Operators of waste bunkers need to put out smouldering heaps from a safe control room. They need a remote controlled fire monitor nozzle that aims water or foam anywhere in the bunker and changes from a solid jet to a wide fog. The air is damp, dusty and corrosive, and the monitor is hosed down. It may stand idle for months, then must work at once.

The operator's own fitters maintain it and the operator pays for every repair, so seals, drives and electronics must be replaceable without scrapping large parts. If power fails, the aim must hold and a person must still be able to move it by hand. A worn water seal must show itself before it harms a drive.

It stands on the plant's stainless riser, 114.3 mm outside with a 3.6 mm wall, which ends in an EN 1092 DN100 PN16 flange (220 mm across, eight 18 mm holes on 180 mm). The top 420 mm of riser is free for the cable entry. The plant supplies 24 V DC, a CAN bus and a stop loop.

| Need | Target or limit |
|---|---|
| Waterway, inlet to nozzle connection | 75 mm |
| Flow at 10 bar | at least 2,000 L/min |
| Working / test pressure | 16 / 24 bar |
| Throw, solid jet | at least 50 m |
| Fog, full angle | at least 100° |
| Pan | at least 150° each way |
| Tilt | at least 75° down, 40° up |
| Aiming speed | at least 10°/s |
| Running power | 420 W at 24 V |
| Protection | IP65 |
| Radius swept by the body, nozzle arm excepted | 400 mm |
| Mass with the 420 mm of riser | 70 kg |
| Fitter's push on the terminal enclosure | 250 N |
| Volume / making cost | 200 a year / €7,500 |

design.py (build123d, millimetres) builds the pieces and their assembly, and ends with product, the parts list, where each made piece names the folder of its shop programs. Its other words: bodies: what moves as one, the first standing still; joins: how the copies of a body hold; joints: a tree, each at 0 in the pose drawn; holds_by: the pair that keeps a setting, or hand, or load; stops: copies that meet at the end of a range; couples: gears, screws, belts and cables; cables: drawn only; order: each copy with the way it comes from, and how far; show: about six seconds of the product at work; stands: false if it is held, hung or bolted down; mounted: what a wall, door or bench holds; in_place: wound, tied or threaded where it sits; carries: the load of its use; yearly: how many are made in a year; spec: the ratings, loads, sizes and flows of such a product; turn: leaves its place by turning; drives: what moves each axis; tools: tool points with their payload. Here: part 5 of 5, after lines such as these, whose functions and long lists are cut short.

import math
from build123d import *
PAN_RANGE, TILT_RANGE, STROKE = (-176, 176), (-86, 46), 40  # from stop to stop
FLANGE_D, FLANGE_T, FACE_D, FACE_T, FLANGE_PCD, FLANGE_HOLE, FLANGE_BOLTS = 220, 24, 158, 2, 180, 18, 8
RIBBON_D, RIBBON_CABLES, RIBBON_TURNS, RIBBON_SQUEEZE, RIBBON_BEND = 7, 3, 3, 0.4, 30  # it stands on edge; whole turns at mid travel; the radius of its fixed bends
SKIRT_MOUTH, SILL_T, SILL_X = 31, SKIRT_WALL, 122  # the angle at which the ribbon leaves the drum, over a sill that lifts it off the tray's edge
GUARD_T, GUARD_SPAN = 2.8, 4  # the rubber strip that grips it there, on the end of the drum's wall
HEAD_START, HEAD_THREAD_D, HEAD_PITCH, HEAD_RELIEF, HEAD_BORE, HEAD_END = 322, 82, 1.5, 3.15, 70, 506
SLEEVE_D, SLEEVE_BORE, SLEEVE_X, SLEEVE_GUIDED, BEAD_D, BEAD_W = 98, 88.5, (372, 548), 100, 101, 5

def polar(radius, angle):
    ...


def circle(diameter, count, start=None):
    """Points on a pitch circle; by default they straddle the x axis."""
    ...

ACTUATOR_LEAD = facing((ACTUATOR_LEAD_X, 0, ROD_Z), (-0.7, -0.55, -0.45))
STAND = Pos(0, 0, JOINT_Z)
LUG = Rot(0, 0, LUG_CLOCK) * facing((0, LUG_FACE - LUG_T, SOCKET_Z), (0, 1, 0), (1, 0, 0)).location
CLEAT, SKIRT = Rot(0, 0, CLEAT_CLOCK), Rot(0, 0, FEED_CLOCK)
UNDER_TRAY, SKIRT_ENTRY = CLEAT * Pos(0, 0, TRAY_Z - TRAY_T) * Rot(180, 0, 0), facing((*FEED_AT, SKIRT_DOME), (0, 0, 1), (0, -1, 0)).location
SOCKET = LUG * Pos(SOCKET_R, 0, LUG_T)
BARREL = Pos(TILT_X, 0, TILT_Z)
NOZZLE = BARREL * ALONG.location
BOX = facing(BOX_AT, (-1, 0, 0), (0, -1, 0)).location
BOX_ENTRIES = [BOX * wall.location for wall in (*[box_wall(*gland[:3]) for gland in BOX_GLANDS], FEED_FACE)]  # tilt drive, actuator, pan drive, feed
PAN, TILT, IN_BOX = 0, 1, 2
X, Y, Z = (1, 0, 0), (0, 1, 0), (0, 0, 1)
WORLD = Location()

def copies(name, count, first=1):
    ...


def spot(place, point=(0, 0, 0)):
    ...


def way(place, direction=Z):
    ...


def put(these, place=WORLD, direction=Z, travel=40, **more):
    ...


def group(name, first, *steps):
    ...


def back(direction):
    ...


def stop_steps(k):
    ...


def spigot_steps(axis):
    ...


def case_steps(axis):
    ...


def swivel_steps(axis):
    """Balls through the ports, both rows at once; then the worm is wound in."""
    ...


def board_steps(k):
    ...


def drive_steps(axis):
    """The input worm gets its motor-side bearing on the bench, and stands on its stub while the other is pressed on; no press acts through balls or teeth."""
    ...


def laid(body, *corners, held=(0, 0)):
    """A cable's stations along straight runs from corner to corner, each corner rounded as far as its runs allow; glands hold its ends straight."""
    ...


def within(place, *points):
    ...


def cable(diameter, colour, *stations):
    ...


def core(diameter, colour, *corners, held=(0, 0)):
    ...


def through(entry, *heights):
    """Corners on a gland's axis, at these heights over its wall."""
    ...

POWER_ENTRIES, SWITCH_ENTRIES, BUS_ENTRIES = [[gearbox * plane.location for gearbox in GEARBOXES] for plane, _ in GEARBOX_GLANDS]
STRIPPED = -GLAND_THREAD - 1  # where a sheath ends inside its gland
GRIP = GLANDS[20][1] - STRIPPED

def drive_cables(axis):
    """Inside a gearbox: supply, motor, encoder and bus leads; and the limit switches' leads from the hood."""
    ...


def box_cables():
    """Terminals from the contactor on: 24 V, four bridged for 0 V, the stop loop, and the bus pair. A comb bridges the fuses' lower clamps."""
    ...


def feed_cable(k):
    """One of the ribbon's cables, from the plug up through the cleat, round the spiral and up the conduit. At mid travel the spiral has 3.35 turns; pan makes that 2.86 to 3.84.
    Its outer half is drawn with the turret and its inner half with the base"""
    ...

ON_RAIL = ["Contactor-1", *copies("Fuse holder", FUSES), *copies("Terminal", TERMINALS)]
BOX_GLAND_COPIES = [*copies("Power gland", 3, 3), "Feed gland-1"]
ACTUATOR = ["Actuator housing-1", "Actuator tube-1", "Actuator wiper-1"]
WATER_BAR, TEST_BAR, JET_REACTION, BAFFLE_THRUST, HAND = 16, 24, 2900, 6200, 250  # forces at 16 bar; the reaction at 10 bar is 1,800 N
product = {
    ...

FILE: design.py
    "tools": [{"on": "Nozzle head-1", "at": spot(NOZZLE, (0, 0, HEAD_END)), "payload_kg": 3}],  # the water in barrel and nozzle
    # Supply: 24 V DC, 17 A running, and 22 A with pan and tilt both at their 10 A limit; fused at 25 A, slow, in the plant's cabinet.
    # It comes by the feed socket and the ribbon: three bonded PUR cables for cable chains, two of 4 mm2 and one with the CAN pair and the stop loop. Pan bends them to 8.7 diameters at the least.
    # The links through the contactor and the combs are 4 mm2 (32 A) too.
    # Stop: the plant's stop buttons, in series, feed the contactor's coil (0.1 A); its poles cut the 24 V of all three drives, and the worms keep the aim.
    # Pan and tilt: 15 A fuse, power cable of 2 x 1.5 mm2, supply plug (15 A), the board in the gearbox, its H-bridge, motor plug (30 A), leads of 1.5 mm2, motor (7.5 A, limited to 10 A).
    # The 15.5 A of a start flow in bridge, motor plug and motor, at 46% duty; the supply gives 7 A. What braking returns, the board's chopper burns, from 29.5 V.
    # Each board makes 5 V, 0.6 A for its controller, its encoder (SSI input) and its two limit switches (two current inputs).
    # Pattern: 5 A fuse, the board in the box, the actuator's cable with two motor cores and three for the potentiometer (analogue input).
    # Bus: terminals, the board in the box, the tilt drive's power cable, the tilt board, the thin cable, the pan board.
    # Each signal lead is drawn as one sheath for its cores, and the combs that bridge fuses and terminals are undrawn
    "cables": [
        *[feed_cable(k) for k in range(RIBBON_CABLES)],
        core(12, "black", *through(BOX_ENTRIES[0], STRIPPED, 82), *within(STAND, (-19, -262, 356), (37, -174, 402), (29, -84, 414)), *through(POWER_ENTRIES[TILT], 64, STRIPPED), held=(GRIP, GRIP)),
        cable(11, "black", laid("turret", *through(BOX_ENTRIES[1], STRIPPED, 50), spot(STAND, (-80, -291, 303)), held=(GRIP, 0)),
              laid("barrel", *within(STAND, (166, -134, 332), (277, -100, 223), (344, -70, 309)), *through(BARREL * ACTUATOR_LEAD.location, 62, 32))),
        core(7, "black", *through(BUS_ENTRIES[TILT], STRIPPED, 58), *within(STAND, (-80, 5, 435), (-135, 8, 365), (-152, 34, 310)), *through(BUS_ENTRIES[PAN], 55, STRIPPED), held=(GRIP, GRIP)),
        core(12, "black", *through(BOX_ENTRIES[2], STRIPPED, 77), *within(STAND, (-310, 28, 279), (-245, 176, 305)), *through(POWER_ENTRIES[PAN], 77, STRIPPED), held=(GRIP, GRIP)),
        *drive_cables(PAN), *drive_cables(TILT), *box_cables(),
    ],
    "order": [
        {"put": ["Standpipe-1"]}, put(["Standpipe flange-1"]),
        group("skirt", ["Skirt-1"], {"put": ["Edge guard-1"], "turn": {"at": spot(SKIRT), "axis": list(Z), "angle": -GUARD_SPAN - 1}, "path": [way(SKIRT, (*polar(-20, -SKIRT_MOUTH - GUARD_SPAN), 0)), [0, 0, -40]]}),
        put(["@skirt"], direction=back(Z), travel=150),
        group("tray", ["Cable tray-1"], put(copies("Cleat stud", 2), UNDER_TRAY, travel=10)), put(["@tray"], UNDER_TRAY, travel=100),
        put(["Socket lug-1"], LUG, X, 100), put(["Ribbon cleat-1"], UNDER_TRAY, travel=110), *[put(copies(name, 2), UNDER_TRAY, travel=25) for name in ("Cleat washer", "Cleat nut")],
        put(["Feed socket-1"], SOCKET), put(["Socket nut-1"], SOCKET, back(Z), 25), put(["Socket shell-1"], SOCKET, back(Z), 20),
        put(["Flange gasket-1"]), put(["Base-1"]), *[{"put": [f"Flange washer-{k + 1}"], "path": [[0, 0, 25], spot(WORLD, at)]} for k, at in enumerate(circle(FLANGE_PCD, FLANGE_BOLTS))],
        put(copies("Flange bolt", FLANGE_BOLTS), travel=80),
        *[{"put": [copy], "path": [[0, 0, -25], spot(WORLD, at)]} for k, at in enumerate(circle(FLANGE_PCD, FLANGE_BOLTS)) for copy in (f"Flange washer-{FLANGE_BOLTS + k + 1}", f"Flange nut-{k + 1}")],
        *stop_steps(0), *spigot_steps(PAN),
        group("body", ["Return bend-1"], *case_steps(TILT), group("barrel", ["Barrel-1"],
                                                                   *[put([f"{name}-{k}"], direction=side) for k, side in ((1, Z), (2, back(Z))) for name in ("Port ring", "Port plug")], *spigot_steps(TILT)),
              put(["@barrel"], direction=back(Y), travel=100), *swivel_steps(TILT), *case_steps(PAN)),
        put(["@body"], travel=100), *swivel_steps(PAN), *drive_steps(PAN), *drive_steps(TILT),
        group("tube", ["Nozzle tube-1"], group("vanes", ["Vane-1"], put(["Vane-2"], direction=back(X), travel=105)), put(["@vanes"], direction=X, travel=135),
              put(["Nozzle washer-1"], direction=back(X)), put(["Head O-ring-1"], direction=X, travel=25)),
        put(["@tube"], direction=X),
        group("head", ["Nozzle head-1"], group("stem", ["Baffle stem-1"], put(["Spider-1"], direction=back(X)), put(["Stem nut-1"], direction=back(X))),
              put(["@stem"], direction=back(X), travel=210), put(["Baffle-1"], direction=X, travel=50), put(["Stem nut-2"], direction=X),
              put(["Sleeve O-ring-1"], direction=X, travel=130), {"put": copies("Guide ring", 2), "in_place": "wound"}),
        put(["@head"], direction=X),
        group("sleeve", ["Sleeve-1"], put(["Sleeve pin-1"])), put(["@sleeve"], direction=X, travel=160),
        put(["Saddle-1"]), put(copies("Saddle screw", 4)), put(["Rear post-1", "Front post-1"]), put([*ACTUATOR, "Actuator rod-1"]),
        put(["Rear post screw-1", "Front post screw-1"], travel=100), put(["Pin nut-1"], travel=15),
        group("box", ["Junction box-1"], put(["Box bracket-1"], BOX, back(Z)), put(copies("Box screw", 4), BOX, back(Z), 15),
              *[put([copy], entry, travel=12) for copy, entry in zip(BOX_GLAND_COPIES, BOX_ENTRIES)],
              put(["Rail-1"], BOX, travel=100), put(copies("Rail screw", 2), BOX, travel=110), *[put([copy], BOX, travel=100) for copy in ON_RAIL], *board_steps(IN_BOX),
              *[put([copy], direction=back(Z), travel=20) for copy in ("Conduit-1", "Feed gland-2")]),
        {"put": ["@box"], "path": [[0, 0, 12], way(BOX, (0, 0, 10))]}, put(copies("Bracket screw", 2), BOX, travel=20), put(["Gland nut-1"], direction=back(Z), travel=70),
        put(["Box gasket-1"], BOX, travel=10), put(copies("Box lid spacer", 6), BOX, travel=10), put(["Box lid-1"], BOX, travel=10), put(copies("Box lid screw", 6), BOX, travel=25), put(["Feed plug-1"], SOCKET, travel=20),
    ],
    "show": [{"move": {"pan": 50, "tilt": -35}, "seconds": 1.5}, {"move": {"pattern": -STROKE}, "seconds": 0.8}, {"move": {"pan": -60, "tilt": -55}, "seconds": 1.7},
             {"move": {"pan": -20, "tilt": 35, "pattern": 0}, "seconds": 1.5}, {"move": {"pan": 0, "tilt": 0}, "seconds": 1}],
    "carries": [{"on": ["Nozzle head-1"], "newtons": JET_REACTION, "way": list(back(X))}],
    "stands": False,
    "mounted": ["Standpipe-1"],
    "spec": {
        "grams": 62000,
        "volts": 24, "watts": 420, "ip": 65,
        "loads": [{"on": "Baffle-1", "newtons": BAFFLE_THRUST, "way": list(X)}, {"on": "Junction box-1", "newtons": HAND, "way": list(X)},
                  *[{"in": copy, "bar": TEST_BAR} for copy in ("Base-1", "Return bend-1", "Barrel-1")]],
        "flows": [{"of": "water", "bar": WATER_BAR, "in": [0, 0, 5], "out": spot(NOZZLE, (0, 0, SLEEVE_X[1] - 5))}],
    },
}
